**Background**
Survey crews, search teams and long-distance pilots need a small aircraft that carries a useful load several kilometres out while the pilot watches through its camera. We want a first-person-view quadcopter with 10-inch propellers, delivered complete but without battery. We plan to build 2,000 a year.

**Goals**
- Carry a payload of 2.5 kg on top, besides a 0.9 kg battery.
- Hover without a time limit at full load, and give at least three times the loaded weight in thrust for five seconds.
- Weigh no more than 1.1 kg without battery.
- Fit, with propellers turning, within 650 mm across and 600 mm fore and aft.
- Let the pilot set the camera anywhere from level to at least 35 degrees up.
- Let a crew repair crash damage at any one rotor in the field with hand tools and no soldering.
- Hold control and video over at least 3 km of open country.

**Constraints**
- Battery: six lithium cells, 25.2 V when full, XT60 plug. Battery and payload are up to 60 mm wide.
- Propellers: 5 mm bore, held by an M5 nut.
- Motor face: M3 screws on a 19 mm circle. The frame must also take motors with a 16 mm circle.
- Electronics: M3 holes on a 30.5 mm square.
- Camera: analogue, 19 mm wide, M2 side screws.
- Radio: 915 MHz control and 5.8 GHz video, the video antenna on an SMA socket.
- Use: outdoors in dry weather, air up to 35 °C, landings on grass and gravel.
- The maker is a small drone firm with a general machine shop, an electronics line and an assembly bench. Its suppliers cover moulding, casting, sheet metal, printing, composites, cutting of soft sheet, heat treatment and coating.

The designer's answer:

**What the load asks of each rotor**

1. At the limits of the brief the aircraft weighs 1.1 + 0.9 + 2.5 = 4.5 kg, or 44 N. Each rotor must hover at 11 N and give 33 N in a burst. I size the structure for 45 N a rotor, the most that the chosen motor and propeller should give.

**Where the rotors go**

2. The motors stand 333 mm apart across and 267 mm fore and aft. The 254 mm discs then leave 13 mm between front and rear tips and 79 mm between left and right. A 60 mm battery has 9.5 mm to spare on each side.
3. A square layout at 267 mm would be more compact. Its tips would pass 6.5 mm from the centre line, though, and the blades turn at deck level, so they would strike the body. The swept outline is 333 + 254 = 587 mm by 267 + 254 = 521 mm.

**A frame that can lose an arm**

4. A one-piece frame has fewer screws, but one broken arm scraps it. I use four separate arms, clamped between a 3 mm middle plate and a 3 mm bottom plate by two M3 screws each. One arm shape serves all corners, because two of the four are turned over.
5. Round tubes would be stiffer for their weight, but they need clamps at the motor and at the body. A flat arm takes the screws directly.
6. The sheet is carbon-fibre laminate, ordered to 60 GPa and 500 MPa in bending. Aluminium is about as stiff but nearly twice as dense, and would add about 160 g to the frame.
7. The arm's shank is 11 x 7 mm. At its neck, 45 N x 178 mm = 8.0 N m on a section modulus of 90 mm³ gives 89 MPa. The motor rises FL³/3EI = 4.5 mm. A 5 mm arm would rise 12 mm.
8. With 0.15 kg at its tip the arm's first bending mode is near 41 Hz. Hovering rotors turn at about 84 Hz with the battery alone and 129 Hz with the payload too, so they stay above it.
9. The body's weakest section is the waist. Two rotors give 2 x 45 N x 123.5 mm = 11.1 N m there. Middle and bottom plate have 57 mm of width left between their holes, a modulus of 86 mm³, so they bear 129 MPa.
10. An arm's two clamp screws are only 12 mm apart, so a side blow could turn the arm and close the 13 mm tip gap. A 3 mm brace under the arms ties front to rear on each side.

**Room for the camera and the boards**

11. The camera's rear corner swings at √(12² + 9.5²) = 15.3 mm about its pivot. With the pivot 18 mm above the floor, the corner clears the floor by 3 mm at full tilt. The 35 mm standoffs give this height. At full tilt the lens rises past the roof's underside, in front of the top plate.
12. Two 2.5 mm side plates hold the camera. Two of its four M2 screws run in curved slots, which end the tilt at 0 and 40 degrees. Tightening all four clamps it.

**Motors and propellers**

13. Full thrust needs about 15,900 rpm. A 600 rpm/V motor reaches only 15,120 rpm unloaded on 25.2 V, so I choose 900 rpm/V and drive the propeller directly.
14. The torque constant is 0.0106 N m/A. The motor bears 40 A steadily and is ordered for 60 A, while full thrust would take 65 A. To spare the plugs and the controller the firmware holds it to 27 A steadily and 50 A for five seconds. That gives 0.29 N m and 0.53 N m. A loaded hover takes about 0.16 N m and 16 A.
15. The propeller pulls the shaft upward. A screw and washer at the shaft's lower end pass this pull to the lower bearing and its shoulder in the aluminium base, metal to metal. Taking out that screw frees the rotor.

**Current, heat and leads**

16. One board carries all four speed controllers at 60 A a channel. Four separate ones on the arms would cool better, but need long battery leads and four housings. The flight controller stands above it on the same M3 screws, on silicone grommets.
17. A loaded hover draws about 27 A from the battery, and the rail bears 60 A steadily in the airstream. The firmware allows a burst of 50 A a channel for five seconds, then throttles the rail back to 60 A and each channel to 27 A.
18. Two 12 AWG leads run from the XT60 socket in the tail to the controller, each in an aramid braid of 0.6 mm wall. Silicone leads of 4.2 mm would grow to 5.4 mm in it, and at 7.2 mm pitch take 12.6 mm of the 12 mm between the tail mount's sleeves. Leads in PTFE are 3 mm thick, and 4.2 mm with the braid. Three 16 AWG leads run along each arm inside a guard to an MR30 plug, so a motor comes off without soldering.
19. The video antenna rises 35 degrees from the tail, and the 136 mm control antenna lies across it. Both stand behind the carbon plates, which conduct and would screen them.

**How the pieces are made**

- Arms, plates, doublers, braces and camera plates: routed from carbon sheet. Flat outlines need no tooling at 2,000 a year. Edges are broken and sealed, so they chafe no lead.
- Standoffs, motor bases, bells, shafts, flux rings and bearing sleeves: turned. Bases and bells are then milled.
- Propellers: moulded in PA6-GF30, one mould for each hand. 4,000 of each a year justify it.
- Tail mount: printed in PA12 powder. The sloped antenna boss, the cross bores and the hollow flanks would need several slides in a mould.
- Battery pad and landing pads: die cut from self-adhesive rubber and foam.
- Lead guards: cut from polycarbonate profile.
- Circuit boards: etched, placed and reflowed.
- Bought: stators with windings, magnets, 685 bearings, camera, radios, antennas, connectors, capacitor, straps and fasteners.

**Order of assembly**

1. Press the nuts into the middle plate and fit the four stack screws.
2. Clamp the arms with the bottom plate and the inner standoffs, then add the braces.
3. Fit the video transmitter, the camera with its side plates, the doublers and the end standoffs.
4. Bond each rotor and balance it with putty, then join it to its base. Screw on the motors, then fit guards and plugs.
5. Slide the tail mount, with its battery leads, over the rear standoffs.
6. Fit the speed controller and solder its fourteen leads from above while it lies open.
7. Tie on the receiver, fit the flight controller and plug in the signal leads.
8. Close the top, stick on the pads, close the two straps round the top plate, and check that the frame is insulated from battery plus.
9. Screw on the video antenna, set the firmware's current limits and test without propellers. Fit the propellers last.

To change an arm, unplug its motor, peel off the guard and the landing pad (and at the rear the taped plug), and undo four motor screws, two brace screws and two clamp screws.

**Check against the brief**

- Payload 2.5 kg with a 0.9 kg battery: not shown yet in the frame. The waist bears 129 MPa of 500 MPa under full thrust, but that leaves out the stress peaks at its holes. Prove the first whole frames, waist included, at 1.5 x 45 N a rotor. Two 20 mm straps round the top plate hold the load. Either is ordered to 200 N against the load's 33 N, so one can hold it alone. A strap that opens in flight could still reach the blades, so check both before each flight. The blades pass 48 mm from a closed strap round a 60 mm load, so a rubber keeper leaves at most 40 mm of its end free.
- Endless hover at full load, battery permitting: not met yet. The battery rail carries 27 A of its 60 A, but the bulk capacitor runs above its rated ripple. More low-ESR capacitors must share it, as many as the measured ripple asks; they need room by the controller. A motor lead carries about 13 A against the plug's 15 A. The controller's temperature is to be measured.
- Three times the loaded weight for five seconds: to be tested. Uncapped, 4 x 45 = 180 N against 42.9 N would be 4.2 times. Both plug types are far over their steady ratings in a burst, so the firmware caps it at 50 A a channel, which should still give 180 x 50/65 = 138 N or 3.2 times. That is only 8% to spare on an assumed thrust, so the thrust is to be tested at this cap, and the plugs' heat is to be measured; a motor plug that overheats must give way to a larger type. The brief fixes the XT60, so if that overheats the burst must be cut or the buyer must agree to a larger one. The heat of the controller's transistors is to be measured too.
- Mass: met on paper. The budget is 867 g, with 24 g for the straps; the volumes of the pieces point to about 971 g, which is 104 g over that budget but 129 g under the limit of 1,100 g. The capacitors still to be added come out of those 129 g. Weigh the first aircraft.
- Outline: met, 587 x 521 mm.
- Camera tilt: met, 0 to 40 degrees.
- Field repair at one rotor: met. A new arm takes eight screws and no soldering.
- Radio range of 3 km: to be tested.
- Standard interfaces: met. The slots in the arm take both motor circles.
- Dry weather, 35 °C, grass and gravel: heat and landings to be tested. The ends of the brace screws clear flat ground by only 3 mm before the foam gives. If they strike in the landing tests, the pads must be thicker. Steel screws and nuts corrode against wet carbon, so dry the frame after rain.

Weak spots. Each stays open until the change it names is made; where it names none, the buyer is to be asked, and the answer isn't in yet:
- There is no fuse, only the controller's current limit. A blown fuse would drop the aircraft, so both battery leads wear their aramid braid against a short on the carbon ahead of that limit.
- The single bulk capacitor runs above its rated ripple in a loaded hover, until others share it.
- One channel held at 60 A might run very hot even in full propeller wash. The firmware therefore holds each channel to 27 A after a burst, what each motor takes when the rail carries 60 A, at (27/60)² = 20% of the resistive heat. The motor plug then still carries 27 x 13/16 = 22 A against its 15 A, so before release either a larger plug must replace it or the steady limit must fall to 15 x 16/13 = 18 A. The heat of the plug in the airstream is to be measured as well.
- The front motor leads bend at 7 mm radius, under three diameters, so they are bent only once.
- Each ampere-hour of battery buys only 60/27 = 2.2 minutes of loaded hover.

The model that follows doesn't have the added capacitors yet, nor the larger motor plug or lower steady limit. Both changes hold up its release, as they guard against a fall or a fire.

design.py (build123d, millimetres) builds the pieces and their assembly, and ends with product, the parts list, where each made piece names the folder of its shop programs. Its other words: bodies: what moves as one, the first standing still; joins: how the copies of a body hold; joints: a tree, each at 0 in the pose drawn; holds_by: the pair that keeps a setting, or hand, or load; stops: copies that meet at the end of a range; cables: drawn only; order: each copy with the way it comes from, and how far; show: about six seconds of the product at work; in_place: wound, tied or threaded where it sits; carries: the load of its use; yearly: how many are made in a year; spec: the ratings, loads, sizes and flows of such a product; drives: what moves each axis; tools: tool points with their payload; balances: it walks, flies, swims or balances; tolerances: datums, sizes and fits that matter, by piece. Part 1 of 2:

FILE: design.py
"""10-inch long-range FPV quadcopter. The nose points to +y."""

import functools
import math

from build123d import *


# ---- Layout
MOTOR_X, MOTOR_Y, ARM_ANGLE = 166.5, 133.5, 34
FOOT_T, ARM_T, BOTTOM_T, MIDDLE_T, TOP_T, CLEAR_H = 8, 7, 3, 3, 2, 35
BRACE_T, DOUBLER_T = 3, 2
ARM_Z = FOOT_T
ARM_TOP = ARM_Z + ARM_T
FLOOR_Z = ARM_TOP + MIDDLE_T
ROOF_Z = FLOOR_Z + CLEAR_H
DECK_Z = ROOF_Z + TOP_T
# For each rotor: the side, the end, its sense (1 is anticlockwise from above) and the angle of one blade
ROTORS = [(1, -1, -1, 91), (1, 1, 1, 30.5), (-1, 1, -1, 30.5), (-1, -1, 1, 89)]

# ---- Hole patterns of the body
M2_HOLE, M3_HOLE, M3_CLOSE, PRESS_NUT_HOLE = 2.2, 3.2, 3.1, 4.2
STACK_PITCH, SMALL_PITCH = 30.5, 20  # the 30.5 mm M3 and 20 mm M2 standard squares of FPV boards
NOSE_POST, ARM_POST, TAIL_POST, ARM_NUT = (16.3, 86.5), (9.6, 33.8), (10.3, -96), (18.7, 25.6)
VTX_Y = -63.3
CORNER_R = 2

# ---- Arm: x runs outward from the motor's axis, the brace lies toward -y
ARM_LENGTH, ARM_W, ARM_TIP = 225, 11, 26.5
MOTOR_PCD, MOTOR_PCD_SMALL, SHAFT_HOLE = 19, 16, 7.5  # the 19 mm M3 standard motor face, slotted in to 16
LUG_HOLES = [(-53, -10), (-61, -10)]
PAD_EDGE = [(-17, ARM_W / 2, 12), (-10.5, 12.5, 3), (-4.5, 12.5, 2), (0, 9.3, 2), (4.5, 12.7, 2), (9.5, 12.3, 2), (11, 10, 2), (19, 7.6, 20)]
LUG_EDGE = [(-70, -ARM_W / 2), (-64, -14, 3), (-50, -14, 3), (-45, -ARM_W / 2)]
ROOT_EDGE = [(-178, ARM_W / 2), (-183, 10.2), (-193.3, 10.2, 1), (ARM_TIP - ARM_LENGTH - 0.3, 2.5, 1), (-189.5, -3.5, 6), (-186.5, -10.2), (-179.5, -10.2), (-177, -ARM_W / 2)]
TIP_WINDOW = [(12, 0), (14.5, 4), (20.5, 1.8), (20.5, -1.8), (14.5, -4)]

# ---- Right halves of the plates' outlines, nose first: x, y and a corner radius
MIDDLE_EDGE = [(4, 100.5, 6), (10, 102.5, 4), (16, 98.5, 8), (20, 91, 8), (20.6, 84, 4), (16.3, 79.5), (17, 39.5, 4), (24.8, 30), (25, 24.5), (20, 18.5), (20, 13),
               (17.2, 9), (17.2, -9), (20, -13), (20, -18.5), (25, -24.5), (24.8, -30), (19.3, -39, 4), (19.3, -51), (13, -56), (12.5, -70), (19, -75), (19.3, -81),
               (14.7, -85), (14.7, -99.5), (9, -102.5), (4, -100.3)]
NOSE_WINDOW, TAIL_WINDOW = [(0, 59.5), (5, 64), (4.5, 76.5), (0, 80)], [(0, -77.5), (6.3, -81.5), (4.2, -92.5)]
FLOOR_HOLES = [(26.5, 11), (49, 7)]  # y and diameter
FLOOR_SLOTS = [(0, 22, 5), (VTX_Y, 20, 6)]  # y, length and width
TIE_HOLE = (5.3, 56)
TOP_EDGE = [(0, 88.5, 10), (8.5, 93.5, 4), (10, 97, 1), (16, 96.5, 5), (20.5, 90, 5), (20.5, 84.5, 3), (17.6, 81), (16, 48), (16.8, 43), (16.8, 31), (15, 25), (15, -24),
            (17, -30), (17, -37), (15.4, -50), (12, -79), (15.6, -85), (15.6, -97), (11.5, -104.5, 1), (6.3, -99.5), (6.3, -93.5, 3), (0, -90, 6)]
TOP_WINDOWS = [[(0, 81.5), (4.4, 76.5), (4.4, 51.5), (0, 46.5)], [(0, -40.5), (7.5, -45.5), (4.6, -69.5), (0, -73.5)]]
TOP_PORT_Y, TOP_PORT_D, TOP_PORT_PITCH = -83.5, 8, 13.2
BOTTOM_EDGE = [(4, 34, 4), (7.5, 38.5), (13.5, 38.5), (18.5, 41, 1.5), (24, 29.5), (23.5, 23.5), (20.3, 19), (20.3, 12.5), (17.3, 9)]
KEY_HOLE = 5
NOSE_DOUBLER_EDGE = [*MIDDLE_EDGE[:5], (16, 79, 3), (10, 79), (0, 84.5, 3)]
DOUBLER_WINDOW = [(1.2, 88.5), (9.5, 85), (7.5, 93), (1.2, 96)]
TAIL_DOUBLER_EDGE = [(4, -94), (7.5, -91.5), (14.7, -92), *MIDDLE_EDGE[-3:]]
BRACE_EDGE = [(116.5, 93), (131.5, 103.2), (134.8, 96, 6), (129.5, 58, 60), (125, 20, 150)]
BRACE_SLOT = [(126.8, 87.5), (132, 91), (129.3, 68), (126.4, 68)]

# ---- Camera and its side plates (y, z); the bay has the 19 mm width of a standard micro camera
CAMERA_W, CAMERA_PLATE_T, CAMERA_Y, CAMERA_Z = 19, 2.5, 92, 36
CAMERA_BACK, CAMERA_FRONT, LENS_D, LENS_FRONT = 12, 5, 14, 20
TILT, TILT_MOST, TILT_SLOT_R = 20, 40, 6
TAB_L, TAB_PLAY, RELIEF_D, WAVE_T = 6, 0.2, 1.6, 0.5
FLOOR_TABS, ROOF_TAB = (70.5, 94), 87
CAMERA_PLATE_REAR = [(ROOF_TAB - 6, ROOF_Z), (80, 36, 5), (75, 27, 5), (64, 25), (62.5, FLOOR_Z)]
CAMERA_PLATE_FRONT = [(100, FLOOR_Z), (108, 44, 4), (101, ROOF_Z)]

# ---- Standoff, pads and the pieces along an arm
POST_D, POST_EDGE, POST_THREAD, POST_DRILL = 5, 0.2, 10.5, 12.5  # 9 of full thread for screws that enter 8 at most
FOOT_L, FOOT_W, FOOT_AT = 25, 8, -33
FOOT_EDGES = (1, 1, -1, 1)  # the edge of its arm that each pad is stuck flush with: the rear one on the rear left arm
GRIP_T, GRIP_HOLE = 2.5, 6.5  # the pad keeps the battery off the screws' heads
GRIP_EDGE = [(0, 20.5), (13.5, 32.5), (14.5, 24), (14.5, -24), (16.3, -30), (16.3, -37), (14.9, -50), (13, -65), (5.8, -62), (7.9, -45.3), (0, -40)]
GRIP_WINDOWS = [[(11.2, 26), (2.6, 18.3), (11.2, 8.5)], [(1.6, 14.5), (1.6, 5), (10, 5)], [(1.6, 1.8), (10.5, 1.8), (1.6, -11)],
                [(11.2, -5), (3.8, -15.5), (11.2, -23.5)], [(1.6, -18), (8.5, -25.5), (1.6, -32)]]
STRAP_W, STRAP_T, STRAP_Y, STRAP_SPAN = 20, 1.5, 12, 30  # both straps lie where the top plate is 30 wide
GUARD_L, GUARD_W, GUARD_H, GUARD_WALL, GUARD_AT, GUARD_SEAM = 95, 11.2, 5.2, 1, -89.5, 0.3
LABEL_L, LABEL_W, LABEL_T, LABEL_AT = 19, 7, 0.1, -87
PLUG_L, PLUG_W, PLUG_H, PLUG_PITCH, PLUG_COVER_L, PLUG_COVER_W, PLUG_AT = 11, 11.4, 5.4, 3.5, 5, 12, -161.5  # MR30
# The front pairs stand on their leads, nose up toward the body. For motors 2 and 3: their middle along, across and above the arm, their pitch and their turn
RAISED_PLUGS = {2: (-168.5, -4.5, 8.5, 30, -4), 3: (-169, 0, 10.5, 37, 9)}
TAPE_L, TAPE_W, TAPE_T = 10, 10, 3  # under each rear socket: it lifts the leads over the middle plate's edge
LEAD_D, BATTERY_LEAD_D = 3, 4.2  # 16 AWG in silicone, and 12 AWG in PTFE with its aramid braid

# ---- 3115 motor
BASE_D, BASE_T, BASE_NOTCH_W, BASE_NOTCH_AT = 31, 5.5, 10, 14
TUBE_D, TUBE_TOP, TUBE_STEP_D, TUBE_BORE = 13.97, 26, 15.5, 9.6
BEARING_BORE, BEARING_D, BEARING_W, INNER_RING_D = 5, 11, 5, 6.9  # 685ZZ
BEARING_SEAT_D = BEARING_D - 0.01  # N7
BEARING_Z = (3.5, TUBE_TOP - BEARING_W)
STATOR_D, STATOR_BORE, STATOR_H, STATOR_Z, SLOTS = 31, 14, 15, 9, 12
YOKE_D, TOOTH_W, SHOE_T, SLOT_MOUTH, COIL_T = 17, 2.2, 0.9, 1.8, 2.2
POLES, AIR_GAP, MAGNET_T, MAGNET_ARC = 14, 0.25, 1.3, 22
BELL_D, RING_Z, RING_TOP = 37, 7, 26
RING_BORE = STATOR_D + 2 * (AIR_GAP + MAGNET_T)
SPIGOT_D, SPIGOT_Z, BELL_BORE, BELL_ROOF = RING_BORE - 0.04, STATOR_Z + STATOR_H, 32.4, 27
FINGER_W, FINGER_L = 0.95, 1.5  # the spigot's fingers space the magnets
RIM_TOP, RIM_EDGE, CONE_TOP, SEAT_D, SEAT_Z = 29, 0.8, 30.3, 14, 31
SPOKES, SPOKE_W, VENT_IN, VENT_OUT, VENT_R = 6, 2, 7.6, 16, 1.7
SERRATIONS, SERRATION_IN, SERRATION_DEPTH = 12, 3.6, 0.3  # they bite into the propeller's hub
SHAFT_D, SHAFT_PRESS_D, COLLAR_D, SHAFT_TOP, THREAD_Z = 5, 5.03, 6.8, 49.5, 39
JOURNAL_D = BEARING_BORE - 0.01  # g5: the rotor draws out of its bearings
# The shaft's screw clamps washer, inner rings and sleeve against the collar. The sleeve is as long as the tube's shoulders lie apart, within 0.045,
# which the bearings' own end play takes up; its belt keeps it in line until the shaft comes
SPACING_L, SPACING_BORE, BELT_D, BELT_L = BEARING_Z[1] - BEARING_Z[0] - BEARING_W, 5.1, 9.2, 3
SPACING_BAND = 0.015  # plus or minus, on the sleeve's length and on each shoulder from the mounting face
SHAFT_Z = BEARING_Z[0] + 0.5
SHAFT_TAP, SHAFT_DRILL, CENTRE_D, CENTRE_DEPTH = 7.5, 10, 1.5, 2.5
PUTTY_T, PUTTY_ARC = 1, 20
LEAD_IN = 0.3

# ---- 10 x 5 inch propeller; z is measured from the plane of the blades
PROP_D, BLADES, HUB_D, HUB_BELOW, HUB_ABOVE, HUB_BORE, DRAFT = 254, 3, 20, 5, 5.5, 5.1, 1.5
POCKETS, POCKET_IN, POCKET_OUT, POCKET_DEPTH, HUB_RIB = 6, 4.6, 7.9, 7.5, 1.8
# Radius, reach of the leading and of the trailing edge, blade angle, thickness
BLADE = [(7.5, 5.2, 5.2, 27, 4), (14, 8.3, 8.2, 26.5, 3.6), (21, 10, 10.6, 25.5, 3.2), (31, 10.9, 11.7, 24, 2.8), (45, 11.4, 11, 22.5, 2.4), (60, 11.2, 9.8, 19.5, 2.1),
         (77, 10.2, 8.2, 16, 1.8), (94, 8.8, 6.5, 13, 1.6), (111, 7.3, 4.9, 10.5, 1.3), (128, 5.5, 3.5, 9, 1.1)]
CAMBER, LEADING_LAND, TRAILING_LAND, ROOT_R = 0.04, 0.9, 0.6, 1
TIP_ARC = [(119.5, 7.2), (124.8, 3.2), (PROP_D / 2 - 0.1, -4.5)]

BOARD_T, BOARD_HOLE, BOARD_R = 1.6, 4, 2
ESC_W, ESC_L, FC_W, FC_L = 44.5, 44, 37, 39
ESC_TAB_W, ESC_TAB_END = 33, -30.3  # the tab carries battery pads, shunts and capacitor
GROMMET_D, GROMMET_FLANGE, NUT_H = 6.5, 3, 2.4
GROMMET_H = 2 * GROMMET_FLANGE + BOARD_T
GROMMET_Z = (FLOOR_Z + NUT_H, FLOOR_Z + NUT_H + GROMMET_H)
ESC_Z, FC_Z = (z + GROMMET_FLANGE for z in GROMMET_Z)
ESC_TOP, FC_TOP = ESC_Z + BOARD_T, FC_Z + BOARD_T
PHASE_X, PHASE_Y = 20.5, (16, 9.6, 3.2)
BATTERY_PAD, BATTERY_HOLE, PHASE_HOLE = (12, -26), 2.8, 1.8
JOINT_D, JOINT_H = 4, 2.6
SH_PITCH, SH_H, SH_DEPTH, SH_PLUG_OUT = 1, 2.9, 4.3, 2  # JST SH
# Sockets: ways, x, y of the mouth, and whether the mouth faces up or forward. No two leads have the same number of ways
ESC_SOCKET = (8, 0, ESC_L / 2 - 0.5, False)
FC_SOCKETS = {"esc": (8, -4, FC_L / 2 - 0.5, False), "camera": (3, 6.5, FC_L / 2 - 0.5, False), "video": (6, 5, -16.8, True), "radio": (4, -5, -16.8, True)}
CAP_D, CAP_L, CAP_LEAD_D, CAP_LEAD_PITCH, CAP_LEAD_L, CAP_HOLE, CAP_Y = 12.5, 20, 0.6, 5, 2.6, 0.9, -27
RX_W, RX_L, RX_H, RX_X, RX_Z, TIE_W, TIE_T, TIE_Z = 11, 18, 4, -5.6, 23, 2.5, 1, 29  # the receiver stands behind the left standoff
RX_Y = -ARM_POST[1] - (POST_D + RX_H) / 2
VTX_W, VTX_FOOT, VTX_H, VTX_FINS, SPACER_D, SPACER_H = 37, 5, 12, 9, 6, 3
VTX_Z = FLOOR_Z + SPACER_H
# The units' own sockets, each placed in its unit's frame with the mouth toward the port's own +y
CAMERA_PORT = Pos(0, -CAMERA_BACK, 4 - SH_H / 2) * Rot(0, 0, 180)
VTX_PORT = Pos(3.5, VTX_W / 2 - 2, VTX_H) * Rot(90, 0, 0)
RX_PORT = Pos(0, SH_H / 2, RX_L) * Rot(90, 0, 0)
MMCX_PORT = Pos(0, -VTX_W / 2, VTX_FOOT / 2) * Rot(0, 0, 180)
UFL_PORT = Pos(0, -RX_H / 2, RX_L - 1.5) * Rot(0, 0, 180)
MMCX_D, MMCX_DEPTH, MMCX_L, UFL_D, UFL_H, UFL_TAIL = 2.4, 3, 7, 2, 1, 2  # MMCX and U.FL coaxial plugs
PLUG_GRIP = 0.03  # the small plugs hold by friction

# ---- Tail
MOUNT_FRONT, MOUNT_REAR, MOUNT_WALL, SLEEVE_D, SLEEVE_BORE = -98, -116, 2.5, 8.4, 5.4
# The mount's flanks swell from the sleeves and taper into the wings: y, and the half width at the foot, at the belly and at the crown
MOUNT_ROWS = [(-93.5, 12, 13, 12), (-98, 13.6, 15.9, 14.2), (-103, 14, 16.9, 15), (-109, 13.2, 16.8, 15.3), (-116, 10.5, 15.3, 14), (-124, 8, 13.4, 12)]
MOUNT_BELLY_Z, MOUNT_EDGE_R, BOSS_EDGE_R = 41, 0.8, 1.5
MOUNT_ROOM_W, MOUNT_ROOM_FRONT, MOUNT_ROOM_REAR, MOUNT_SIDE_WALL, MOUNT_WINDOW = 16.8, -101, -113.8, 2, (10, 18)
WING_X, WING_EDGE = 10.2, [(MOUNT_REAR, 52.5, 0), (-122, 46, 4), (-122, 39, 4), (MOUNT_REAR, 31, 0)]
XT60_Y, XT60_W, XT60_T, XT60_H, XT60_PROUD, XT60_PINS, XT60_EARS, XT60_EAR_T = -109.3, 16, 8.3, 13, 4, 7.2, 21, 2  # XT60E-M panel socket
XT60_CUP, XT60_CUP_D, XT60_EAR_W, SHRINK_L, SHRINK_T, PILOT_D, PILOT_DEPTH = 5, 4.2, 5, 7, 0.3, 1.7, 7
MOUNT_RIM = [(8.2, -102.5), (11.4, -105.6), (18, -105.6)]  # the front of the rim that stands round the socket, as high as the ears
SMA_Y, SMA_Z, SMA_RISE, SMA_D, SMA_HOLE, SMA_BOSS_W, SMA_FACE = -120, 40, 35, 6.35, 6.5, 17, 14  # SMA, 1/4-36
ANTENNA_L, ANTENNA_D, RADOME_D, RADOME_L = 162, 3.8, 17, 15
DIPOLE_Y, DIPOLE_Z, DIPOLE_SPAN, DIPOLE_D, DIPOLE_HUB_D, DIPOLE_HUB_L = -128.8, 22.5, 136, 1.5, 4.5, 39
HOOK_X, HOOK_W, HOOK_L, HOOK_H, HOOK_THROAT = 15.1, 4, 12, 9, 3.9
LEG_T, LEG_KNEE, SHOULDER_Y, SHOULDER_R = 3, (-126.2, 26), (-122.8, -126), 4.5  # two legs run down from the boss, and curve out into the hooks
HOOK_JAW, HOOK_SLIT, HOOK_WINDOW = 1.8, 3.4, (2.4, 4.7)  # a window behind the seat lets the jaws spring

BASE_UP = (Align.CENTER, Align.CENTER, Align.MIN)
BASE_DOWN = (Align.CENTER, Align.CENTER, Align.MAX)


def rounded(corners, radius=CORNER_R):
    """A face through corners (x, y) or (x, y, radius)."""
    with BuildSketch(mode=Mode.PRIVATE) as sketch:
        with BuildLine():
            FilletPolyline([c[:2] for c in corners], radius=[c[2] if len(c) > 2 else radius for c in corners], close=True)
        make_face()
    face = sketch.face()
    return face if face.normal_at().Z > 0 else -face


def other_side(corners):
    return [(-x, *rest) for x, *rest in reversed(corners) if x]


def other_end(corners):
    return [(x, -y, *rest) for x, y, *rest in reversed(corners) if y]


def both_sides(half):
    return [*half, *other_side(half)]


def pair(x, y):
    return [(x, y), (-x, y)]


def four(x, y, about=0):
    return [*pair(x, about + y), *pair(x, about - y)]


def turned(profile):
    """The half section through (radius, z), to revolve about z."""
    with BuildSketch(Plane.XZ, mode=Mode.PRIVATE) as sketch:
        Polygon(*profile, align=None)
    return sketch.sketch


def polar(radius, angle):
    return radius * math.cos(math.radians(angle)), radius * math.sin(math.radians(angle))


def on_arm(x, y):
    """A point of the front right arm, in the body's plan."""
    c, s = polar(1, ARM_ANGLE)
    return MOTOR_X + x * c - y * s, MOTOR_Y + x * s + y * c


def in_arm(x, y):
    """A point of the body's plan, on the front right arm."""
    c, s = polar(1, ARM_ANGLE)
    return (x - MOTOR_X) * c + (y - MOTOR_Y) * s, (y - MOTOR_Y) * c - (x - MOTOR_X) * s


STACK_HOLES = four(STACK_PITCH / 2, STACK_PITCH / 2)
VTX_HOLES = four(STACK_PITCH / 2, STACK_PITCH / 2, VTX_Y)
END_POSTS = [*pair(*NOSE_POST), *pair(*TAIL_POST)]
POSTS = [*four(*ARM_POST), *END_POSTS]
BRACE_HOLES = [(x, end * y) for x, y in (on_arm(*hole) for hole in LUG_HOLES) for end in (1, -1)]
MOTOR_HOLES = [polar(MOTOR_PCD / 2, 45 + 90 * k) for k in range(4)]
TAB_X = (CAMERA_W + CAMERA_PLATE_T) / 2


def tab_slots(places):
    """Slots for the camera plates' tabs, with drilled corners."""
    width, length = CAMERA_PLATE_T + TAB_PLAY, TAB_L + TAB_PLAY
    with BuildSketch(mode=Mode.PRIVATE) as sketch:
        with Locations([p for y in places for p in pair(TAB_X, y)]):
            Rectangle(width, length)
            with GridLocations(width, length, 2, 2):
                Circle(RELIEF_D / 2)
    return sketch.sketch


# ---------------------------------------------------------------- Frame
def make_arm():
    with BuildPart() as arm:
        with BuildSketch():
            add(rounded([(ARM_TIP + 1, 0, 1.5), *reversed(PAD_EDGE), *ROOT_EDGE, *LUG_EDGE, *reversed(other_end(PAD_EDGE))]))
            add(rounded(TIP_WINDOW, 1.3), mode=Mode.SUBTRACT)
            with PolarLocations((MOTOR_PCD + MOTOR_PCD_SMALL) / 4, 4, 45):
                SlotCenterToCenter((MOTOR_PCD - MOTOR_PCD_SMALL) / 2, M3_HOLE, mode=Mode.SUBTRACT)
        extrude(amount=ARM_T)
        Hole(SHAFT_HOLE / 2)
        with Locations(in_arm(*ARM_POST), in_arm(*ARM_NUT), *LUG_HOLES):
            Hole(M3_CLOSE / 2)
    return arm.part


def make_middle_plate():
    with BuildPart() as plate:
        with BuildSketch():
            add(rounded(both_sides(MIDDLE_EDGE)))
            for window in (NOSE_WINDOW, TAIL_WINDOW):
                add(rounded(both_sides(window), 1.3), mode=Mode.SUBTRACT)
            for y, length, width in FLOOR_SLOTS:
                with Locations((0, y)):
                    SlotOverall(length, width, rotation=90, mode=Mode.SUBTRACT)
            add(tab_slots(FLOOR_TABS), mode=Mode.SUBTRACT)
        extrude(amount=MIDDLE_T)
        for y, diameter in FLOOR_HOLES:
            with Locations((0, y)):
                Hole(diameter / 2)
        with Locations(POSTS, STACK_HOLES, VTX_HOLES):
            Hole(M3_HOLE / 2)
        with Locations(four(*ARM_NUT)):
            Hole(PRESS_NUT_HOLE / 2)
        with Locations(four(SMALL_PITCH / 2, SMALL_PITCH / 2), four(SMALL_PITCH / 2, SMALL_PITCH / 2, VTX_Y), pair(*TIE_HOLE)):
            Hole(M2_HOLE / 2)
    return plate.part


def make_bottom_plate():
    with BuildPart() as plate:
        extrude(rounded(both_sides([*BOTTOM_EDGE, *other_end(BOTTOM_EDGE)])), BOTTOM_T)
        with Locations(four(*ARM_POST), four(*ARM_NUT), four(SMALL_PITCH / 2, SMALL_PITCH / 2)):
            Hole(M3_HOLE / 2)
        with Locations(STACK_HOLES):  # a key reaches the stack screws through these
            Hole(KEY_HOLE / 2)
    return plate.part


def make_top_plate():
    with BuildPart() as plate:
        with BuildSketch():
            add(rounded(both_sides(TOP_EDGE)))
            for window in TOP_WINDOWS:
                add(rounded(both_sides(window), 1.3), mode=Mode.SUBTRACT)
            add(tab_slots([ROOF_TAB]), mode=Mode.SUBTRACT)
        extrude(amount=TOP_T)
        with Locations(POSTS):
            Hole(M3_HOLE / 2)
        with Locations((0, TOP_PORT_Y)):
            Hole(TOP_PORT_D / 2)
        with Locations(pair(TOP_PORT_PITCH / 2, TOP_PORT_Y)):
            Hole(M2_HOLE / 2)
    return plate.part


def make_nose_doubler():
    with BuildPart() as plate:
        with BuildSketch():
            add(rounded(both_sides(NOSE_DOUBLER_EDGE)))
            for window in (DOUBLER_WINDOW, other_side(DOUBLER_WINDOW)):
                add(rounded(window, 1.3), mode=Mode.SUBTRACT)
        extrude(amount=DOUBLER_T)
        with Locations(pair(*NOSE_POST)):
            Hole(M3_HOLE / 2)
    return plate.part


def make_tail_doubler():
    with BuildPart() as plate:
        extrude(rounded(both_sides(TAIL_DOUBLER_EDGE)), DOUBLER_T)
        with Locations(pair(*TAIL_POST)):
            Hole(M3_HOLE / 2)
    return plate.part


BRACE_X = BRACE_EDGE[0][0]


def make_brace():
    with BuildPart() as brace:
        with BuildSketch():
            with Locations((-BRACE_X, 0)):
                add(rounded([*BRACE_EDGE, *other_end(BRACE_EDGE)]))
                for slot in (BRACE_SLOT, other_end(BRACE_SLOT)):
                    add(rounded(slot, 1.25), mode=Mode.SUBTRACT)
        extrude(amount=BRACE_T)
        with Locations([(x - BRACE_X, y) for x, y in BRACE_HOLES]):
            Hole(PRESS_NUT_HOLE / 2)
    return brace.part


def make_camera_plate():
    """Drawn flat about the camera's pivot: x is forward, y is up."""
    half = TAB_L / 2
    tabs = [(y + side * half, z, 0) for y in FLOOR_TABS for side, z in ((-1, FLOOR_Z), (-1, ARM_TOP), (1, ARM_TOP), (1, FLOOR_Z))]
    top_tab = [(ROOF_TAB + side * half, z, 0) for side, z in ((1, ROOF_Z), (1, DECK_Z), (-1, DECK_Z), (-1, ROOF_Z))]
    roots = [c[:2] for c in (*tabs, *top_tab) if c[1] in (FLOOR_Z, ROOF_Z)]
    with BuildPart() as plate:
        with BuildSketch():
            with Locations((-CAMERA_Y, -CAMERA_Z)):
                add(rounded([*tabs, *CAMERA_PLATE_FRONT, *top_tab, *CAMERA_PLATE_REAR], 1))
                with Locations(roots):  # drilled corners let the shoulders seat
                    Circle(RELIEF_D / 2, mode=Mode.SUBTRACT)
            # A screw in this slot ends the camera's tilt
            with BuildLine(mode=Mode.PRIVATE) as way:
                CenterArc((0, 0), TILT_SLOT_R, -89, TILT_MOST - 2)
            SlotArc(way.wire(), M2_HOLE, mode=Mode.SUBTRACT)
        extrude(amount=CAMERA_PLATE_T)
        Hole(M2_HOLE / 2)
    return plate.part


def drilled(diameter, depth):
    """The room of a drill, from z = 0 up, with its 118 degree point."""
    with BuildPart(mode=Mode.PRIVATE) as room:
        revolve(turned([(0, 0), (diameter / 2, 0), (diameter / 2, depth), (0, depth + 0.3 * diameter)]), Axis.Z)
    return room.part


def make_standoff():
    with BuildPart() as post:
        Cylinder(POST_D / 2, CLEAR_H, align=BASE_UP)
        chamfer(post.edges().filter_by(GeomType.CIRCLE), POST_EDGE)
        with Locations(Location(), Location((0, 0, CLEAR_H), (180, 0, 0))):
            Cylinder(1.5, POST_THREAD, align=BASE_UP, mode=Mode.SUBTRACT)
            add(drilled(2.5, POST_DRILL), mode=Mode.SUBTRACT)
    return post.part


def make_battery_pad():
    with BuildPart() as pad:
        with BuildSketch():
            add(rounded(both_sides(GRIP_EDGE), 1))
            for window in GRIP_WINDOWS:
                add([rounded(window, 0.6), rounded(other_side(window), 0.6)], mode=Mode.SUBTRACT)
        extrude(amount=GRIP_T)
        with Locations(pair(ARM_POST[0], -ARM_POST[1])):
            Hole(GRIP_HOLE / 2)
    return pad.part


def make_strap():
    """Closed round the top plate and the battery pad, as delivered; its spare length and buckle are not drawn."""
    height = TOP_T + GRIP_T
    with BuildPart() as strap:
        with BuildSketch(Plane.XZ):
            RectangleRounded(STRAP_SPAN + 2 * STRAP_T, height + 2 * STRAP_T, STRAP_T)
            Rectangle(STRAP_SPAN, height, mode=Mode.SUBTRACT)
        extrude(amount=STRAP_W / 2, both=True)
    return strap.part


def make_landing_pad():
    with BuildPart() as pad:
        with BuildSketch():
            SlotOverall(FOOT_L, FOOT_W)
        extrude(amount=FOOT_T)
    return pad.part


def make_lead_guard():
    with BuildPart() as guard:
        with BuildSketch(Plane.YZ):
            RectangleRounded(GUARD_W, GUARD_H, 1.4)
            RectangleRounded(GUARD_W - 2 * GUARD_WALL, GUARD_H - 2 * GUARD_WALL, 0.5, mode=Mode.SUBTRACT)
            with Locations(pair(GUARD_W / 2, 0)):
                Rectangle(2 * GUARD_SEAM, 2 * GUARD_SEAM, mode=Mode.SUBTRACT)
        extrude(amount=GUARD_L / 2, both=True)
    return guard.part


def make_label():
    with BuildPart() as label:
        with BuildSketch():
            RectangleRounded(LABEL_L, LABEL_W, 1)
        extrude(amount=LABEL_T)
    return label.part


# ---------------------------------------------------------------- Motor
def make_motor_base():
    seat, bore, tube = BEARING_SEAT_D / 2, TUBE_BORE / 2, TUBE_D / 2
    low, high = BEARING_Z[0] + BEARING_W, BEARING_Z[1]
    with BuildPart() as base:
        revolve(turned([(seat + LEAD_IN, 0), (BASE_D / 2 - LEAD_IN, 0), (BASE_D / 2, LEAD_IN), (BASE_D / 2, BASE_T), (TUBE_STEP_D / 2, BASE_T), (TUBE_STEP_D / 2, STATOR_Z),
                        (tube, STATOR_Z), (tube, TUBE_TOP - LEAD_IN), (tube - LEAD_IN, TUBE_TOP), (seat + LEAD_IN, TUBE_TOP), (seat, TUBE_TOP - LEAD_IN), (seat, high),
                        (bore, high), (bore, low), (seat, low), (seat, LEAD_IN)]), Axis.Z)
        with BuildSketch():  # four notches let air in, and the leads out
            with PolarLocations(BASE_NOTCH_AT + BASE_NOTCH_W / 2, 4):
                SlotCenterToCenter(BASE_NOTCH_W, BASE_NOTCH_W)
        extrude(amount=BASE_T, mode=Mode.SUBTRACT)
        with Locations(MOTOR_HOLES):
            Cylinder(1.5, BASE_T, align=BASE_UP, mode=Mode.SUBTRACT)
    return base.part


def make_stator():
    with BuildPart() as core:
        with BuildSketch():
            Circle(STATOR_D / 2)
            Circle(STATOR_D / 2 - SHOE_T, mode=Mode.SUBTRACT)
            with PolarLocations(STATOR_D / 2, SLOTS, 180 / SLOTS):
                Rectangle(4 * SHOE_T, SLOT_MOUTH, mode=Mode.SUBTRACT)
            with PolarLocations(STATOR_BORE / 2, SLOTS):
                Rectangle((STATOR_D - STATOR_BORE - SHOE_T) / 2, TOOTH_W, align=(Align.MIN, Align.CENTER))
            Circle(YOKE_D / 2)
            Circle(STATOR_BORE / 2, mode=Mode.SUBTRACT)
        extrude(amount=STATOR_H)
    return core.part


def make_winding():
    inner, outer = YOKE_D / 2 + 0.1, STATOR_D / 2 - SHOE_T - 0.5
    sections = []
    for radius, high in ((inner, 0.6 * COIL_T), (outer, COIL_T)):
        width = 2 * radius * math.tan(math.pi / SLOTS) - 0.7
        with BuildSketch(Plane.YZ.offset(radius)) as section:
            RectangleRounded(width, STATOR_H + 2 * high, 0.4 * width)
        sections.append(section.sketch)
    with BuildPart() as coil:
        loft(sections)
        Box(STATOR_D, TOOTH_W, STATOR_H, mode=Mode.SUBTRACT)
    with BuildPart() as winding:
        with Locations((0, 0, STATOR_H / 2)), PolarLocations(0, SLOTS):
            add(coil.part)
        with BuildSketch(Plane.XY.offset(-COIL_T)):  # the phases' links, laced under the coils
            Circle(inner + 3.5)
            Circle(inner + 1.5, mode=Mode.SUBTRACT)
        extrude(amount=COIL_T / 2)
    return winding.part


def make_magnet():
    inner = STATOR_D / 2 + AIR_GAP
    with BuildPart() as magnet:
        revolve(turned([(inner, 0), (inner + MAGNET_T, 0), (inner + MAGNET_T, STATOR_H), (inner, STATOR_H)]), Axis.Z, MAGNET_ARC)
    return magnet.part


def make_balancing_putty():
    """A dab inside the ring's lip, where the balancing machine asks for it."""
    bore = RING_BORE / 2
    with BuildPart() as putty:
        revolve(turned([(bore, RING_Z + LEAD_IN), (bore, STATOR_Z), (bore - PUTTY_T, STATOR_Z), (bore - PUTTY_T, STATOR_Z - PUTTY_T)]), Axis.Z, PUTTY_ARC)
    return putty.part


def make_flux_ring():
    with BuildPart() as ring:
        with BuildSketch(Plane.XY.offset(RING_Z)):
            Circle(BELL_D / 2)
            Circle(RING_BORE / 2, mode=Mode.SUBTRACT)
        extrude(amount=RING_TOP - RING_Z)
        chamfer(ring.faces().sort_by(Axis.Z)[-1].inner_wires()[0].edges(), LEAD_IN)
        chamfer(ring.faces().sort_by(Axis.Z)[0].outer_wire().edges(), LEAD_IN)
    return ring.part


def sectors(inner, outer, count, rib, radius):
    """The openings of a spoked ring."""
    with BuildSketch(mode=Mode.PRIVATE) as sketch:
        Circle(outer)
        Circle(inner, mode=Mode.SUBTRACT)
        with PolarLocations(outer, count):
            Rectangle(2 * outer - inner, rib, mode=Mode.SUBTRACT)
        fillet(sketch.vertices(), radius)
    return sketch.sketch


BELL_TOP = [(SEAT_D / 2, SEAT_Z), (VENT_IN, CONE_TOP), (VENT_OUT, RIM_TOP), (BELL_D / 2 - RIM_EDGE, RIM_TOP), (BELL_D / 2, RIM_TOP - RIM_EDGE)]


def make_bell():
    bore, flank = SHAFT_D / 2, 2 * SERRATION_DEPTH
    with BuildPart() as groove:
        with BuildSketch(Plane.YZ):
            Polygon((0, 0), (flank, flank), (-flank, flank), align=None)
        extrude(amount=VENT_IN - SERRATION_IN)
        with BuildSketch(Plane.YZ):
            Polygon((0, 0), (flank, flank), (0, flank), align=None)
        revolve(axis=Axis.Z, revolution_arc=180)
    with BuildPart() as bell:
        revolve(turned([(bore, SEAT_Z), *BELL_TOP, (BELL_D / 2, RING_TOP), (SPIGOT_D / 2, RING_TOP), (SPIGOT_D / 2, SPIGOT_Z), (BELL_BORE / 2, SPIGOT_Z),
                        (BELL_BORE / 2, BELL_ROOF), (bore + LEAD_IN, BELL_ROOF), (bore, BELL_ROOF + LEAD_IN)]), Axis.Z)
        with BuildSketch(Plane.XY.offset(SPIGOT_Z)):
            Circle(SPIGOT_D / 2)
            Circle(BELL_BORE / 2, mode=Mode.SUBTRACT)
            with PolarLocations(SPIGOT_D / 2, POLES, 180 / POLES):
                Rectangle(SPIGOT_D - BELL_BORE + 1, FINGER_W, mode=Mode.INTERSECT)
        extrude(amount=-FINGER_L)
        extrude(sectors(VENT_IN, VENT_OUT, SPOKES, SPOKE_W, VENT_R), SEAT_Z, mode=Mode.SUBTRACT)
        with Locations((0, 0, SEAT_Z - SERRATION_DEPTH)), PolarLocations(SERRATION_IN, SERRATIONS):
            add(groove.part, mode=Mode.SUBTRACT)
    return bell.part


def make_shaft():
    r, journal, press = SHAFT_D / 2, JOURNAL_D / 2, SHAFT_PRESS_D / 2
    with BuildPart() as shaft:
        revolve(turned([(0, SHAFT_Z), (journal - LEAD_IN, SHAFT_Z), (journal, SHAFT_Z + LEAD_IN), (journal, TUBE_TOP), (COLLAR_D / 2, TUBE_TOP), (COLLAR_D / 2, BELL_ROOF),
                        (press, BELL_ROOF), (press, SEAT_Z), (r, SEAT_Z), (r, SHAFT_TOP - 0.5), (r - 0.5, SHAFT_TOP), (0, SHAFT_TOP)]), Axis.Z)
        with Locations((0, 0, SHAFT_Z)):
            Cylinder(1.5, SHAFT_TAP, align=BASE_UP, mode=Mode.SUBTRACT)
            add(drilled(2.5, SHAFT_DRILL), mode=Mode.SUBTRACT)
        with Locations(Location((0, 0, SHAFT_TOP), (180, 0, 0))):
            add(drilled(CENTRE_D, CENTRE_DEPTH), mode=Mode.SUBTRACT)
    return shaft.part


def ring(outside, bore, height):
    with BuildPart() as part:
        Cylinder(outside / 2, height, align=BASE_UP)
        Hole(bore / 2)
    return part.part


def make_bearing_outer():
    return ring(BEARING_D, 7.3, BEARING_W)


def make_bearing_inner():
    return ring(INNER_RING_D, BEARING_BORE, BEARING_W)


def make_bearing_sleeve():
    with BuildPart() as sleeve:
        Cylinder(INNER_RING_D / 2, SPACING_L, align=BASE_UP)
        with Locations((0, 0, SPACING_L / 2)):
            Cylinder(BELT_D / 2, BELT_L)
        Hole(SPACING_BORE / 2)
        chamfer(sleeve.faces().sort_by(Axis.Z)[-1].inner_wires()[0].edges(), LEAD_IN)
    return sleeve.part


# ---------------------------------------------------------------- Propeller
def mean_line(row):
    """The four poles (y, z) of a blade section's mean line, from the leading edge."""
    _, lead, trail, angle, _ = row
    chord, slope = lead + trail, math.tan(math.radians(angle))
    return [(lead - chord * k / 3, (lead - chord * k / 3) * slope + (4 / 3 * CAMBER * chord if k in (1, 2) else 0)) for k in range(4)]


def aerofoil(row):
    radius, thickness = row[0], row[4]
    halves = (LEADING_LAND / 2, (2.25 * thickness - 1.25 * LEADING_LAND) / 2 - 0.1 * thickness, 0.1 * thickness + TRAILING_LAND / 2, TRAILING_LAND / 2)
    upper, lower = ([(y, z + side * half) for (y, z), half in zip(mean_line(row), halves)] for side in (1, -1))
    with BuildSketch(Plane.YZ.offset(radius), mode=Mode.PRIVATE) as section:
        with BuildLine():
            Bezier(*upper)
            Line(upper[-1], lower[-1])
            Bezier(*reversed(lower))
            Line(lower[0], upper[0])
        make_face()
    return section.sketch


@functools.cache
def make_propeller_ccw():
    with BuildPart() as blade:
        loft([aerofoil(row) for row in BLADE])
        with BuildSketch():
            with BuildLine():
                ThreePointArc(*TIP_ARC)
                Polyline(TIP_ARC[2], (PROP_D, TIP_ARC[2][1]), (PROP_D, TIP_ARC[0][1]), TIP_ARC[0])
            make_face()
        extrude(amount=HUB_ABOVE, both=True, mode=Mode.SUBTRACT)
    lean = math.tan(math.radians(DRAFT))
    with BuildPart() as pocket:
        for depth in (0, POCKET_DEPTH):
            with BuildSketch(Plane.XY.offset(depth - HUB_BELOW)):
                slim = lean * depth
                add(sectors(POCKET_IN + slim, POCKET_OUT - slim, POCKETS, HUB_RIB + 2 * slim, 1 - slim).faces().sort_by(Axis.Y)[-1])
        loft(ruled=True)
    with BuildPart() as propeller:
        revolve(turned([(HUB_BORE / 2, -HUB_BELOW), (HUB_D / 2 - lean * HUB_BELOW, -HUB_BELOW), (HUB_D / 2, 0), (HUB_D / 2 - lean * HUB_ABOVE, HUB_ABOVE), (HUB_BORE / 2, HUB_ABOVE)]), Axis.Z)
        with PolarLocations(0, BLADES):
            add(blade.part)
        fillet([edge for edge in propeller.edges().filter_by(GeomType.BSPLINE) if math.hypot((edge @ 0.5).X, (edge @ 0.5).Y) < HUB_D / 2 + 0.1], ROOT_R)
        with PolarLocations(0, POCKETS):
            add(pocket.part, mode=Mode.SUBTRACT)
    return propeller.part


def make_propeller_cw():
    with BuildPart() as propeller:
        mirror(make_propeller_ccw(), Plane.XZ)
    return propeller.part


# ---------------------------------------------------------------- Electrics
def board(edge):
    with BuildPart() as part:
        extrude(rounded(both_sides(edge), BOARD_R), BOARD_T)
        with Locations(STACK_HOLES):
            Hole(BOARD_HOLE / 2)
    return part.part


def make_speed_controller():
    with BuildPart() as part:
        add(board([(ESC_W / 2, ESC_L / 2), (ESC_W / 2, -ESC_L / 2), (ESC_TAB_W / 2, -ESC_L / 2, 1), (ESC_TAB_W / 2, ESC_TAB_END)]))
        with Locations(pair(*BATTERY_PAD)):
            Hole(BATTERY_HOLE / 2)
        with Locations([place for y in PHASE_Y for place in four(PHASE_X, y)]):
            Hole(PHASE_HOLE / 2)
        with Locations(pair(CAP_LEAD_PITCH / 2, CAP_Y)):
            Hole(CAP_HOLE / 2)
    return part.part


def make_flight_controller():
    return board([(FC_W / 2, FC_L / 2), (FC_W / 2, -FC_L / 2)])


def make_grommet():
    with BuildPart() as grommet:
        Cylinder(GROMMET_D / 2, GROMMET_H, align=BASE_UP)
        fillet(grommet.edges().filter_by(GeomType.CIRCLE), 0.5)
        with Locations((0, 0, GROMMET_FLANGE)):
            add(ring(GROMMET_D + 1, BOARD_HOLE, BOARD_T), mode=Mode.SUBTRACT)
        Hole(1.5)
    return grommet.part


def make_solder_joint():
    with BuildPart() as joint:
        Cylinder(JOINT_D / 2, JOINT_H, align=BASE_UP)
        fillet(joint.edges().sort_by(Axis.Z)[-1], 0.4 * JOINT_D)
    return joint.part


def sh_nose(ways, grip=0):
    """What a JST SH plug puts into its socket, whose mouth is at y = 0."""
    with BuildPart(mode=Mode.PRIVATE) as nose:
        with Locations((0, 0, SH_H / 2)):
            Box((ways + 0.8) * SH_PITCH + grip, SH_DEPTH - 1.3, SH_H - 1 + grip, align=(Align.CENTER, Align.MAX, Align.CENTER))
    return nose.part


def sh_socket(ways):
    with BuildPart() as socket:
        Box((ways + 2) * SH_PITCH, SH_DEPTH, SH_H, align=(Align.CENTER, Align.MAX, Align.MIN))
        add(sh_nose(ways), mode=Mode.SUBTRACT)
    return socket.part


def sh_plug(ways):
    with BuildPart() as plug:
        add(sh_nose(ways, PLUG_GRIP))
        with Locations((0, 0, SH_H / 2)):
            Box((ways + 2) * SH_PITCH, SH_PLUG_OUT, SH_H - 0.3, align=(Align.CENTER, Align.MIN, Align.CENTER))
    return plug.part


def make_harness_socket():
    return sh_socket(8)


def make_harness_plug():
    return sh_plug(8)


def make_video_socket():
    return sh_socket(6)


def make_video_plug():
    return sh_plug(6)


def make_radio_socket():
    return sh_socket(4)


def make_radio_plug():
    return sh_plug(4)


def make_camera_socket():
    return sh_socket(3)


def make_camera_plug():
    return sh_plug(3)


def peg(diameter, start, end):
    """A cylinder along y."""
    with BuildPart(mode=Mode.PRIVATE) as part:
        with BuildSketch(Plane.XZ.offset(-start)):
            Circle(diameter / 2)
        extrude(amount=start - end)
    return part.part


def make_mmcx_plug():
    with BuildPart() as plug:
        add([peg(MMCX_D + PLUG_GRIP, -MMCX_DEPTH, 0), peg(3.5, 0, MMCX_L / 2), peg(2.6, MMCX_L / 2, MMCX_L)])
    return plug.part


def make_ufl_plug():
    with BuildPart() as plug:
        add(peg(UFL_D + 0.6, 0, 2 * UFL_H))
        with Locations((0, 1.3 * UFL_H, 0)):
            Box(1.4, 1.4, UFL_TAIL, align=BASE_DOWN)
        add(peg(UFL_D - PLUG_GRIP, 0, UFL_H), mode=Mode.SUBTRACT)
    return plug.part


def make_capacitor():
    with BuildPart() as capacitor:
        Cylinder(CAP_D / 2, CAP_L, align=BASE_UP)
        fillet(capacitor.edges().filter_by(GeomType.CIRCLE), 0.8)
        with Locations(pair(CAP_LEAD_PITCH / 2, 0)):
            Cylinder(CAP_LEAD_D / 2, CAP_LEAD_L, align=BASE_DOWN)
    return capacitor.part


def make_receiver():
    with BuildPart() as receiver:
        with BuildSketch():
            RectangleRounded(RX_W, RX_H, 1.5)
        extrude(amount=RX_L)
        add(RX_PORT * sh_nose(4), mode=Mode.SUBTRACT)
        add(UFL_PORT * peg(UFL_D, 0, UFL_H))
    return receiver.part


def make_cable_tie():
    """Round the receiver, whose middle is its origin, and the standoff in front of it."""
    post_x, post_y, radius = -ARM_POST[0] - RX_X, -ARM_POST[1] - RX_Y, POST_D / 2
    with BuildPart() as tie:
        for grow, mode in ((TIE_T, Mode.ADD), (0, Mode.SUBTRACT)):
            left, right, front, back = post_x - radius - grow, RX_W / 2 + grow, post_y + radius + grow, -RX_H / 2 - grow
            extrude(rounded([(left, back, 1.5 + grow), (right, back, 1.5 + grow), (right, 1.7 + 0.6 * grow, 1.5 + grow), (post_x + 0.6 + 0.25 * grow, front, radius + grow),
                             (left, front, radius + grow)]), TIE_W / 2, both=True, mode=mode)
        with Locations((RX_W / 2, -0.5)):
            Box(3, 4, 4, align=(Align.MIN, Align.CENTER, Align.CENTER))
    return tie.part


def make_video_transmitter():
    with BuildPart() as unit:
        with BuildSketch():
            RectangleRounded(VTX_W, VTX_W, 3)
        extrude(amount=VTX_H)
        with BuildSketch(Plane.XY.offset(VTX_FOOT)):
            with GridLocations(VTX_W, VTX_W, 2, 2):
                RectangleRounded(15, 15, 2)
            with GridLocations(0, VTX_W / VTX_FINS, 1, VTX_FINS - 1):
                Rectangle(VTX_W + 2, 2.4)
        extrude(amount=VTX_H, mode=Mode.SUBTRACT)
        with Locations(VTX_PORT * Pos(0, 0, SH_H / 2)):
            Box(10, VTX_H - VTX_FOOT, 5, align=(Align.CENTER, Align.MAX, Align.CENTER))
        add([VTX_PORT * sh_nose(6), MMCX_PORT * peg(MMCX_D, -MMCX_DEPTH, 0)], mode=Mode.SUBTRACT)
        with Locations(STACK_HOLES):
            Hole(1.5)
    return unit.part


def make_spacer():
    return ring(SPACER_D, M3_HOLE, SPACER_H)

def make_camera():
    """Looking along +y from its pivot."""
    with BuildPart() as camera:
        with BuildSketch(Plane.XZ.offset(CAMERA_BACK)):
            RectangleRounded(CAMERA_W, CAMERA_W, 1.5)
        extrude(amount=-CAMERA_BACK - CAMERA_FRONT)
        with BuildSketch():
            Polygon((0, CAMERA_FRONT), (7.5, CAMERA_FRONT), (7.5, CAMERA_FRONT + 3), (6, CAMERA_FRONT + 3), (6, LENS_FRONT - 7), (LENS_D / 2, LENS_FRONT - 6),
                    (LENS_D / 2, LENS_FRONT - 0.5), (LENS_D / 2 - 0.5, LENS_FRONT), (5, LENS_FRONT), (5, LENS_FRONT - 1.5), (0, LENS_FRONT - 1.5), align=None)
        revolve(axis=Axis.Y)
        for side in (1, -1):
            with BuildSketch(Plane.YZ.offset(side * CAMERA_W / 2)):
                with Locations((0, 0), (0, -TILT_SLOT_R)):
                    Circle(1)
            extrude(amount=-side * 4.5, mode=Mode.SUBTRACT)
        add(CAMERA_PORT * sh_nose(3), mode=Mode.SUBTRACT)
    return camera.part


def make_lens():
    with BuildPart() as lens:
        with BuildSketch():
            with BuildLine():
                Polyline((0, LENS_FRONT), (0, LENS_FRONT - 1.5), (5, LENS_FRONT - 1.5), (5, LENS_FRONT - 1))
                TangentArc((0, LENS_FRONT), (5, LENS_FRONT - 1), tangent=(1, 0))
            make_face()
        revolve(axis=Axis.Y)
    return lens.part


def plug_block(start, length, width=PLUG_W):
    with BuildPart() as block:
        with BuildSketch(Plane.YZ.offset(start)):
            with Locations((0, PLUG_H / 2)):
                RectangleRounded(width, PLUG_H, 1.5)
        extrude(amount=length)
    return block.part


def plug_pins(start, length, diameter):
    with BuildPart(mode=Mode.PRIVATE) as pins:
        with BuildSketch(Plane.YZ.offset(start)):
            with Locations((0, PLUG_H / 2)), GridLocations(PLUG_PITCH, 0, 3, 1):
                Circle(diameter / 2)
        extrude(amount=length)
    return pins.part


def make_motor_plug():
    with BuildPart() as plug:
        add(plug_block(0, PLUG_L / 2))
        add(plug_pins(0, -4, 2))
    return plug.part


def make_motor_socket():
    with BuildPart() as socket:
        add(plug_block(0, -PLUG_L / 2))
        add(plug_pins(0, -4, 2), mode=Mode.SUBTRACT)
    return socket.part


def make_plug_cover():
    with BuildPart() as cover:
        add(plug_block(PLUG_L / 2, PLUG_COVER_L, PLUG_COVER_W))
        chamfer(cover.faces().sort_by(Axis.X)[-1].edges(), 0.5)
        add(plug_pins(PLUG_L / 2, PLUG_COVER_L, LEAD_D + 0.1), mode=Mode.SUBTRACT)
    return cover.part


def make_socket_tape():
    with BuildPart() as tape:
        Box(TAPE_L, TAPE_W, TAPE_T, align=BASE_UP)
    return tape.part


# ---------------------------------------------------------------- Tail
def xt60_outline(grow=0):
    w, t = XT60_W / 2 + grow, XT60_T / 2 + grow
    return rounded([(-w, -t), (w - 2.7, -t), (w, 2.7 - t), (w, t - 2.7), (w - 2.7, t), (-w, t)], 0.6)


def make_battery_socket():
    """Its ears bear on z = 0."""
    with BuildPart() as socket:
        extrude(Pos(0, 0, XT60_PROUD) * xt60_outline(), -XT60_H)
        extrude(xt60_outline(0.3), XT60_PROUD)
        with BuildSketch():
            SlotCenterToCenter(XT60_EARS, XT60_EAR_W)
            with Locations(pair(XT60_EARS / 2, 0)):
                Circle(1.2, mode=Mode.SUBTRACT)
        extrude(amount=XT60_EAR_T)
        extrude(Pos(0, 0, XT60_PROUD) * xt60_outline(-0.7), -8, mode=Mode.SUBTRACT)
        with Locations(pair(XT60_PINS / 2, 0)):
            Hole(1.75)
    return socket.part


def make_battery_pin():
    foot = XT60_PROUD - XT60_H
    with BuildPart() as pin:
        revolve(turned([(0, foot - XT60_CUP), (XT60_CUP_D / 2, foot - XT60_CUP), (XT60_CUP_D / 2, foot), (1.75, foot), (1.75, XT60_PROUD - 1.5), (1.2, XT60_PROUD - 1),
                        (0.7, XT60_PROUD - 1), (0.7, 0), (0, 0)]), Axis.Z)
    return pin.part


def make_cup_sleeve():
    return ring(XT60_CUP_D + 2 * SHRINK_T, XT60_CUP_D - PLUG_GRIP, SHRINK_L)


# The panel of the SMA socket: z points along the video antenna
SMA_PLANE = Plane((0, SMA_Y, SMA_Z), x_dir=(1, 0, 0), z_dir=(0, *polar(1, 180 - SMA_RISE)))
MOUNT_ORIGIN = (0, TAIL_POST[1], FLOOR_Z)


def mount_body(wall=0):
    """The mount's barrel, or the room inside a wall of it."""
    with BuildPart(mode=Mode.PRIVATE) as body:
        for y, foot, belly, crown in MOUNT_ROWS:
            flank = [(foot - wall, FLOOR_Z), (belly - wall, MOUNT_BELLY_Z), (crown - wall, ROOF_Z + XT60_EAR_T)]
            with BuildSketch(Plane.XZ.offset(-y)):
                with BuildLine():
                    for side in (flank, other_side(flank)):
                        ThreePointArc(*side)
                    for x, z in (flank[0], flank[-1]):
                        Line(*pair(x, z))
                make_face()
        loft()
    return body.part


def make_tail_mount():
    reach, drop = polar(SMA_FACE / 2, 90 - SMA_RISE)
    top, far, inner = ROOF_Z + XT60_EAR_T, MOUNT_ROWS[-1][0] - 1, MOUNT_REAR + MOUNT_WALL
    boss = [(inner, FLOOR_Z, 0), (inner, SMA_Z + drop, 0), (SMA_Y + reach, SMA_Z + drop, 0), (SMA_Y - reach, SMA_Z - drop, 0),
            (SMA_Y - reach, SMA_Z - drop - 3), (MOUNT_REAR - 3, FLOOR_Z + HOOK_H), (MOUNT_REAR - 3, FLOOR_Z, 0)]
    leg = [(MOUNT_REAR - 1, FLOOR_Z), (MOUNT_REAR - 1, SMA_Z - drop - 1.5), (SMA_Y - reach + 0.3, SMA_Z - drop - 1.5), LEG_KNEE, (LEG_KNEE[0], FLOOR_Z)]
    outside, inside, tip, waist = HOOK_X + HOOK_W / 2, HOOK_X - HOOK_W / 2, DIPOLE_Y - HOOK_L / 2, SMA_BOSS_W / 2 - 0.3
    shoulder = [(waist - 1, MOUNT_REAR - 1, 0), (waist - 1, SHOULDER_Y[0] + 4, 0), (waist + 2.5, SHOULDER_Y[0], 3), (outside, SHOULDER_Y[0], SHOULDER_R), (outside, tip, 1),
                (inside, tip, 1), (inside, SHOULDER_Y[1], 1), (waist - 2, SHOULDER_Y[1], 1), (waist - 2, MOUNT_REAR - 1, 0)]
    point = [(XT60_EARS / 2 + 1.2, XT60_EAR_W / 2 + 0.2), (XT60_EARS / 2 + 3.6, 0)]
    throat = [(0, HOOK_THROAT / 2), (-3, HOOK_THROAT / 2), (-HOOK_L / 2, DIPOLE_HUB_D / 2 + 0.5)]
    with BuildPart() as hook:  # for the T antenna, with a lead-in
        extrude(Pos(0, 0, FLOOR_Z) * rounded(shoulder), HOOK_H)
        fillet(hook.edges().group_by(Axis.Z)[-1].filter_by(lambda edge: edge.center().X > waist), MOUNT_EDGE_R)
        with BuildSketch(Plane.YZ.offset(inside)):
            with Locations((DIPOLE_Y, DIPOLE_Z)):
                Circle(DIPOLE_HUB_D / 2)
                Polygon(*throat, *other_end(throat), align=None)
            with Locations((DIPOLE_Y + sum(HOOK_WINDOW) / 2, DIPOLE_Z)):
                RectangleRounded(HOOK_WINDOW[1] - HOOK_WINDOW[0], HOOK_H - 2 * HOOK_JAW, 1)
                Rectangle(sum(HOOK_WINDOW) / 2, HOOK_SLIT, align=(Align.MAX, Align.CENTER))
        extrude(amount=HOOK_W, mode=Mode.SUBTRACT)
        with BuildSketch(Plane.YZ.offset(waist)):
            add(rounded(leg, 1))
        extrude(amount=-LEG_T)
    with BuildPart() as seat:  # the sloped boss of the antenna's socket
        with BuildSketch(Plane.YZ):
            add(rounded(boss))
        extrude(amount=SMA_BOSS_W / 2, both=True)
        fillet(seat.edges().filter_by(Axis((0, 0, 0), SMA_PLANE.y_dir)), BOSS_EDGE_R)
    with BuildPart() as core:  # the side walls are cored out under the screws' holes
        add(mount_body(MOUNT_SIDE_WALL))
        with BuildSketch(Plane.XY.offset(FLOOR_Z)):
            add(rounded(both_sides([(outside, MOUNT_ROOM_FRONT), (outside, MOUNT_ROOM_REAR)]), 1))
        extrude(amount=CLEAR_H - PILOT_DEPTH - MOUNT_SIDE_WALL, mode=Mode.INTERSECT)
    with BuildPart() as shape:
        add(mount_body())
        with BuildSketch(Plane.YZ):  # two wings are left of the barrel's end: they guard the antenna's socket
            add(rounded([(MOUNT_REAR, top + 1, 0), *WING_EDGE, (MOUNT_REAR, FLOOR_Z - 1, 0), (far, FLOOR_Z - 1, 0), (far, top + 1, 0)]))
        extrude(amount=outside, both=True, mode=Mode.SUBTRACT)
        fillet(shape.edges().group_by(Axis.Z)[-1].filter_by(lambda edge: edge.center().Y < MOUNT_FRONT), MOUNT_EDGE_R)
        with BuildSketch(Plane.XY.offset(FLOOR_Z)):
            add(rounded(both_sides([(WING_X, MOUNT_REAR), (WING_X, far)]), 0.8))
            Polygon(*both_sides([(TAIL_POST[0], 0), (TAIL_POST[0], MOUNT_FRONT)]), align=None)
        extrude(amount=top, mode=Mode.SUBTRACT)
        with BuildSketch(Plane.XY.offset(ROOF_Z)):  # the top plate lies in front of the rim, and the socket's ears in a pointed recess
            add(rounded(both_sides([*MOUNT_RIM, (MOUNT_RIM[-1][0], 0)]), 0.8))
            with Locations((0, XT60_Y)):
                add([xt60_outline(0.5), rounded(both_sides([*point, *other_end(point)]), 0.8)])
        extrude(amount=XT60_EAR_T, mode=Mode.SUBTRACT)
        with Locations(at_height(pair(*TAIL_POST), FLOOR_Z)):
            Cylinder(SLEEVE_D / 2, CLEAR_H, align=BASE_UP)
        add([seat.part, hook.part])
        mirror(hook.part, Plane.YZ)
        with BuildSketch(Plane.XY.offset(FLOOR_Z)):  # the room for the leads
            add(rounded(both_sides([(MOUNT_ROOM_W / 2, MOUNT_ROOM_FRONT), (MOUNT_ROOM_W / 2, MOUNT_ROOM_REAR)]), 1))
            with Locations((0, MOUNT_ROOM_FRONT)):
                Rectangle(2 * TAIL_POST[0] - SLEEVE_D - 0.2, SLEEVE_D)
        extrude(amount=CLEAR_H - MOUNT_WALL, mode=Mode.SUBTRACT)
        add(core.part, mode=Mode.SUBTRACT)
        with BuildSketch(Plane.YZ):  # tweezers guide the leads through this window
            with Locations((XT60_Y + 1.5, FLOOR_Z + CLEAR_H / 2 - 3)):
                SlotOverall(MOUNT_WINDOW[1], MOUNT_WINDOW[0], rotation=90)
        extrude(amount=outside, both=True, mode=Mode.SUBTRACT)
        with Locations(pair(*TAIL_POST)):
            Hole(SLEEVE_BORE / 2)
        with Locations((0, XT60_Y, ROOF_Z)):
            with Locations(pair(XT60_EARS / 2, 0)):
                Hole(PILOT_D / 2, PILOT_DEPTH)
        extrude(Pos(0, XT60_Y, ROOF_Z) * xt60_outline(0.2), XT60_PROUD - XT60_H, mode=Mode.SUBTRACT)
        with BuildSketch(SMA_PLANE):
            Circle(SMA_HOLE / 2)
        extrude(amount=-MOUNT_WALL, mode=Mode.SUBTRACT)
        with BuildSketch(SMA_PLANE.offset(-MOUNT_WALL)):  # the socket's hexagon sits in this pocket
            RegularPolygon(4.2, 6, major_radius=False)
        extrude(amount=-8, mode=Mode.SUBTRACT)
        with BuildSketch(Plane.XZ.offset(-DIPOLE_Y)):
            with Locations((0, DIPOLE_Z)):
                Circle(DIPOLE_HUB_D / 2)
        extrude(amount=DIPOLE_Y - XT60_Y, mode=Mode.SUBTRACT)
    with BuildPart() as mount:
        with Locations(-Vector(MOUNT_ORIGIN)):
            add(shape.part)
    return mount.part


def hexagon(across, start, height):
    with BuildPart(mode=Mode.PRIVATE) as part:
        with BuildSketch(Plane.XY.offset(start)):
            RegularPolygon(across / 2, 6, major_radius=False)
        extrude(amount=height)
    return part.part


def make_sma_socket():
    with BuildPart() as socket:
        revolve(turned([(0, -9), (1.8, -9), (1.8, -MOUNT_WALL), (SMA_D / 2, -MOUNT_WALL), (SMA_D / 2, 9), (0, 9)]), Axis.Z)
        add(hexagon(8, -MOUNT_WALL - 2, 2))
    return socket.part


def make_sma_nut():
    with BuildPart() as part:
        Cylinder(5, 0.8, align=BASE_UP)
        add(hexagon(8, 0.8, 1.7))
        Hole(SMA_D / 2)
    return part.part
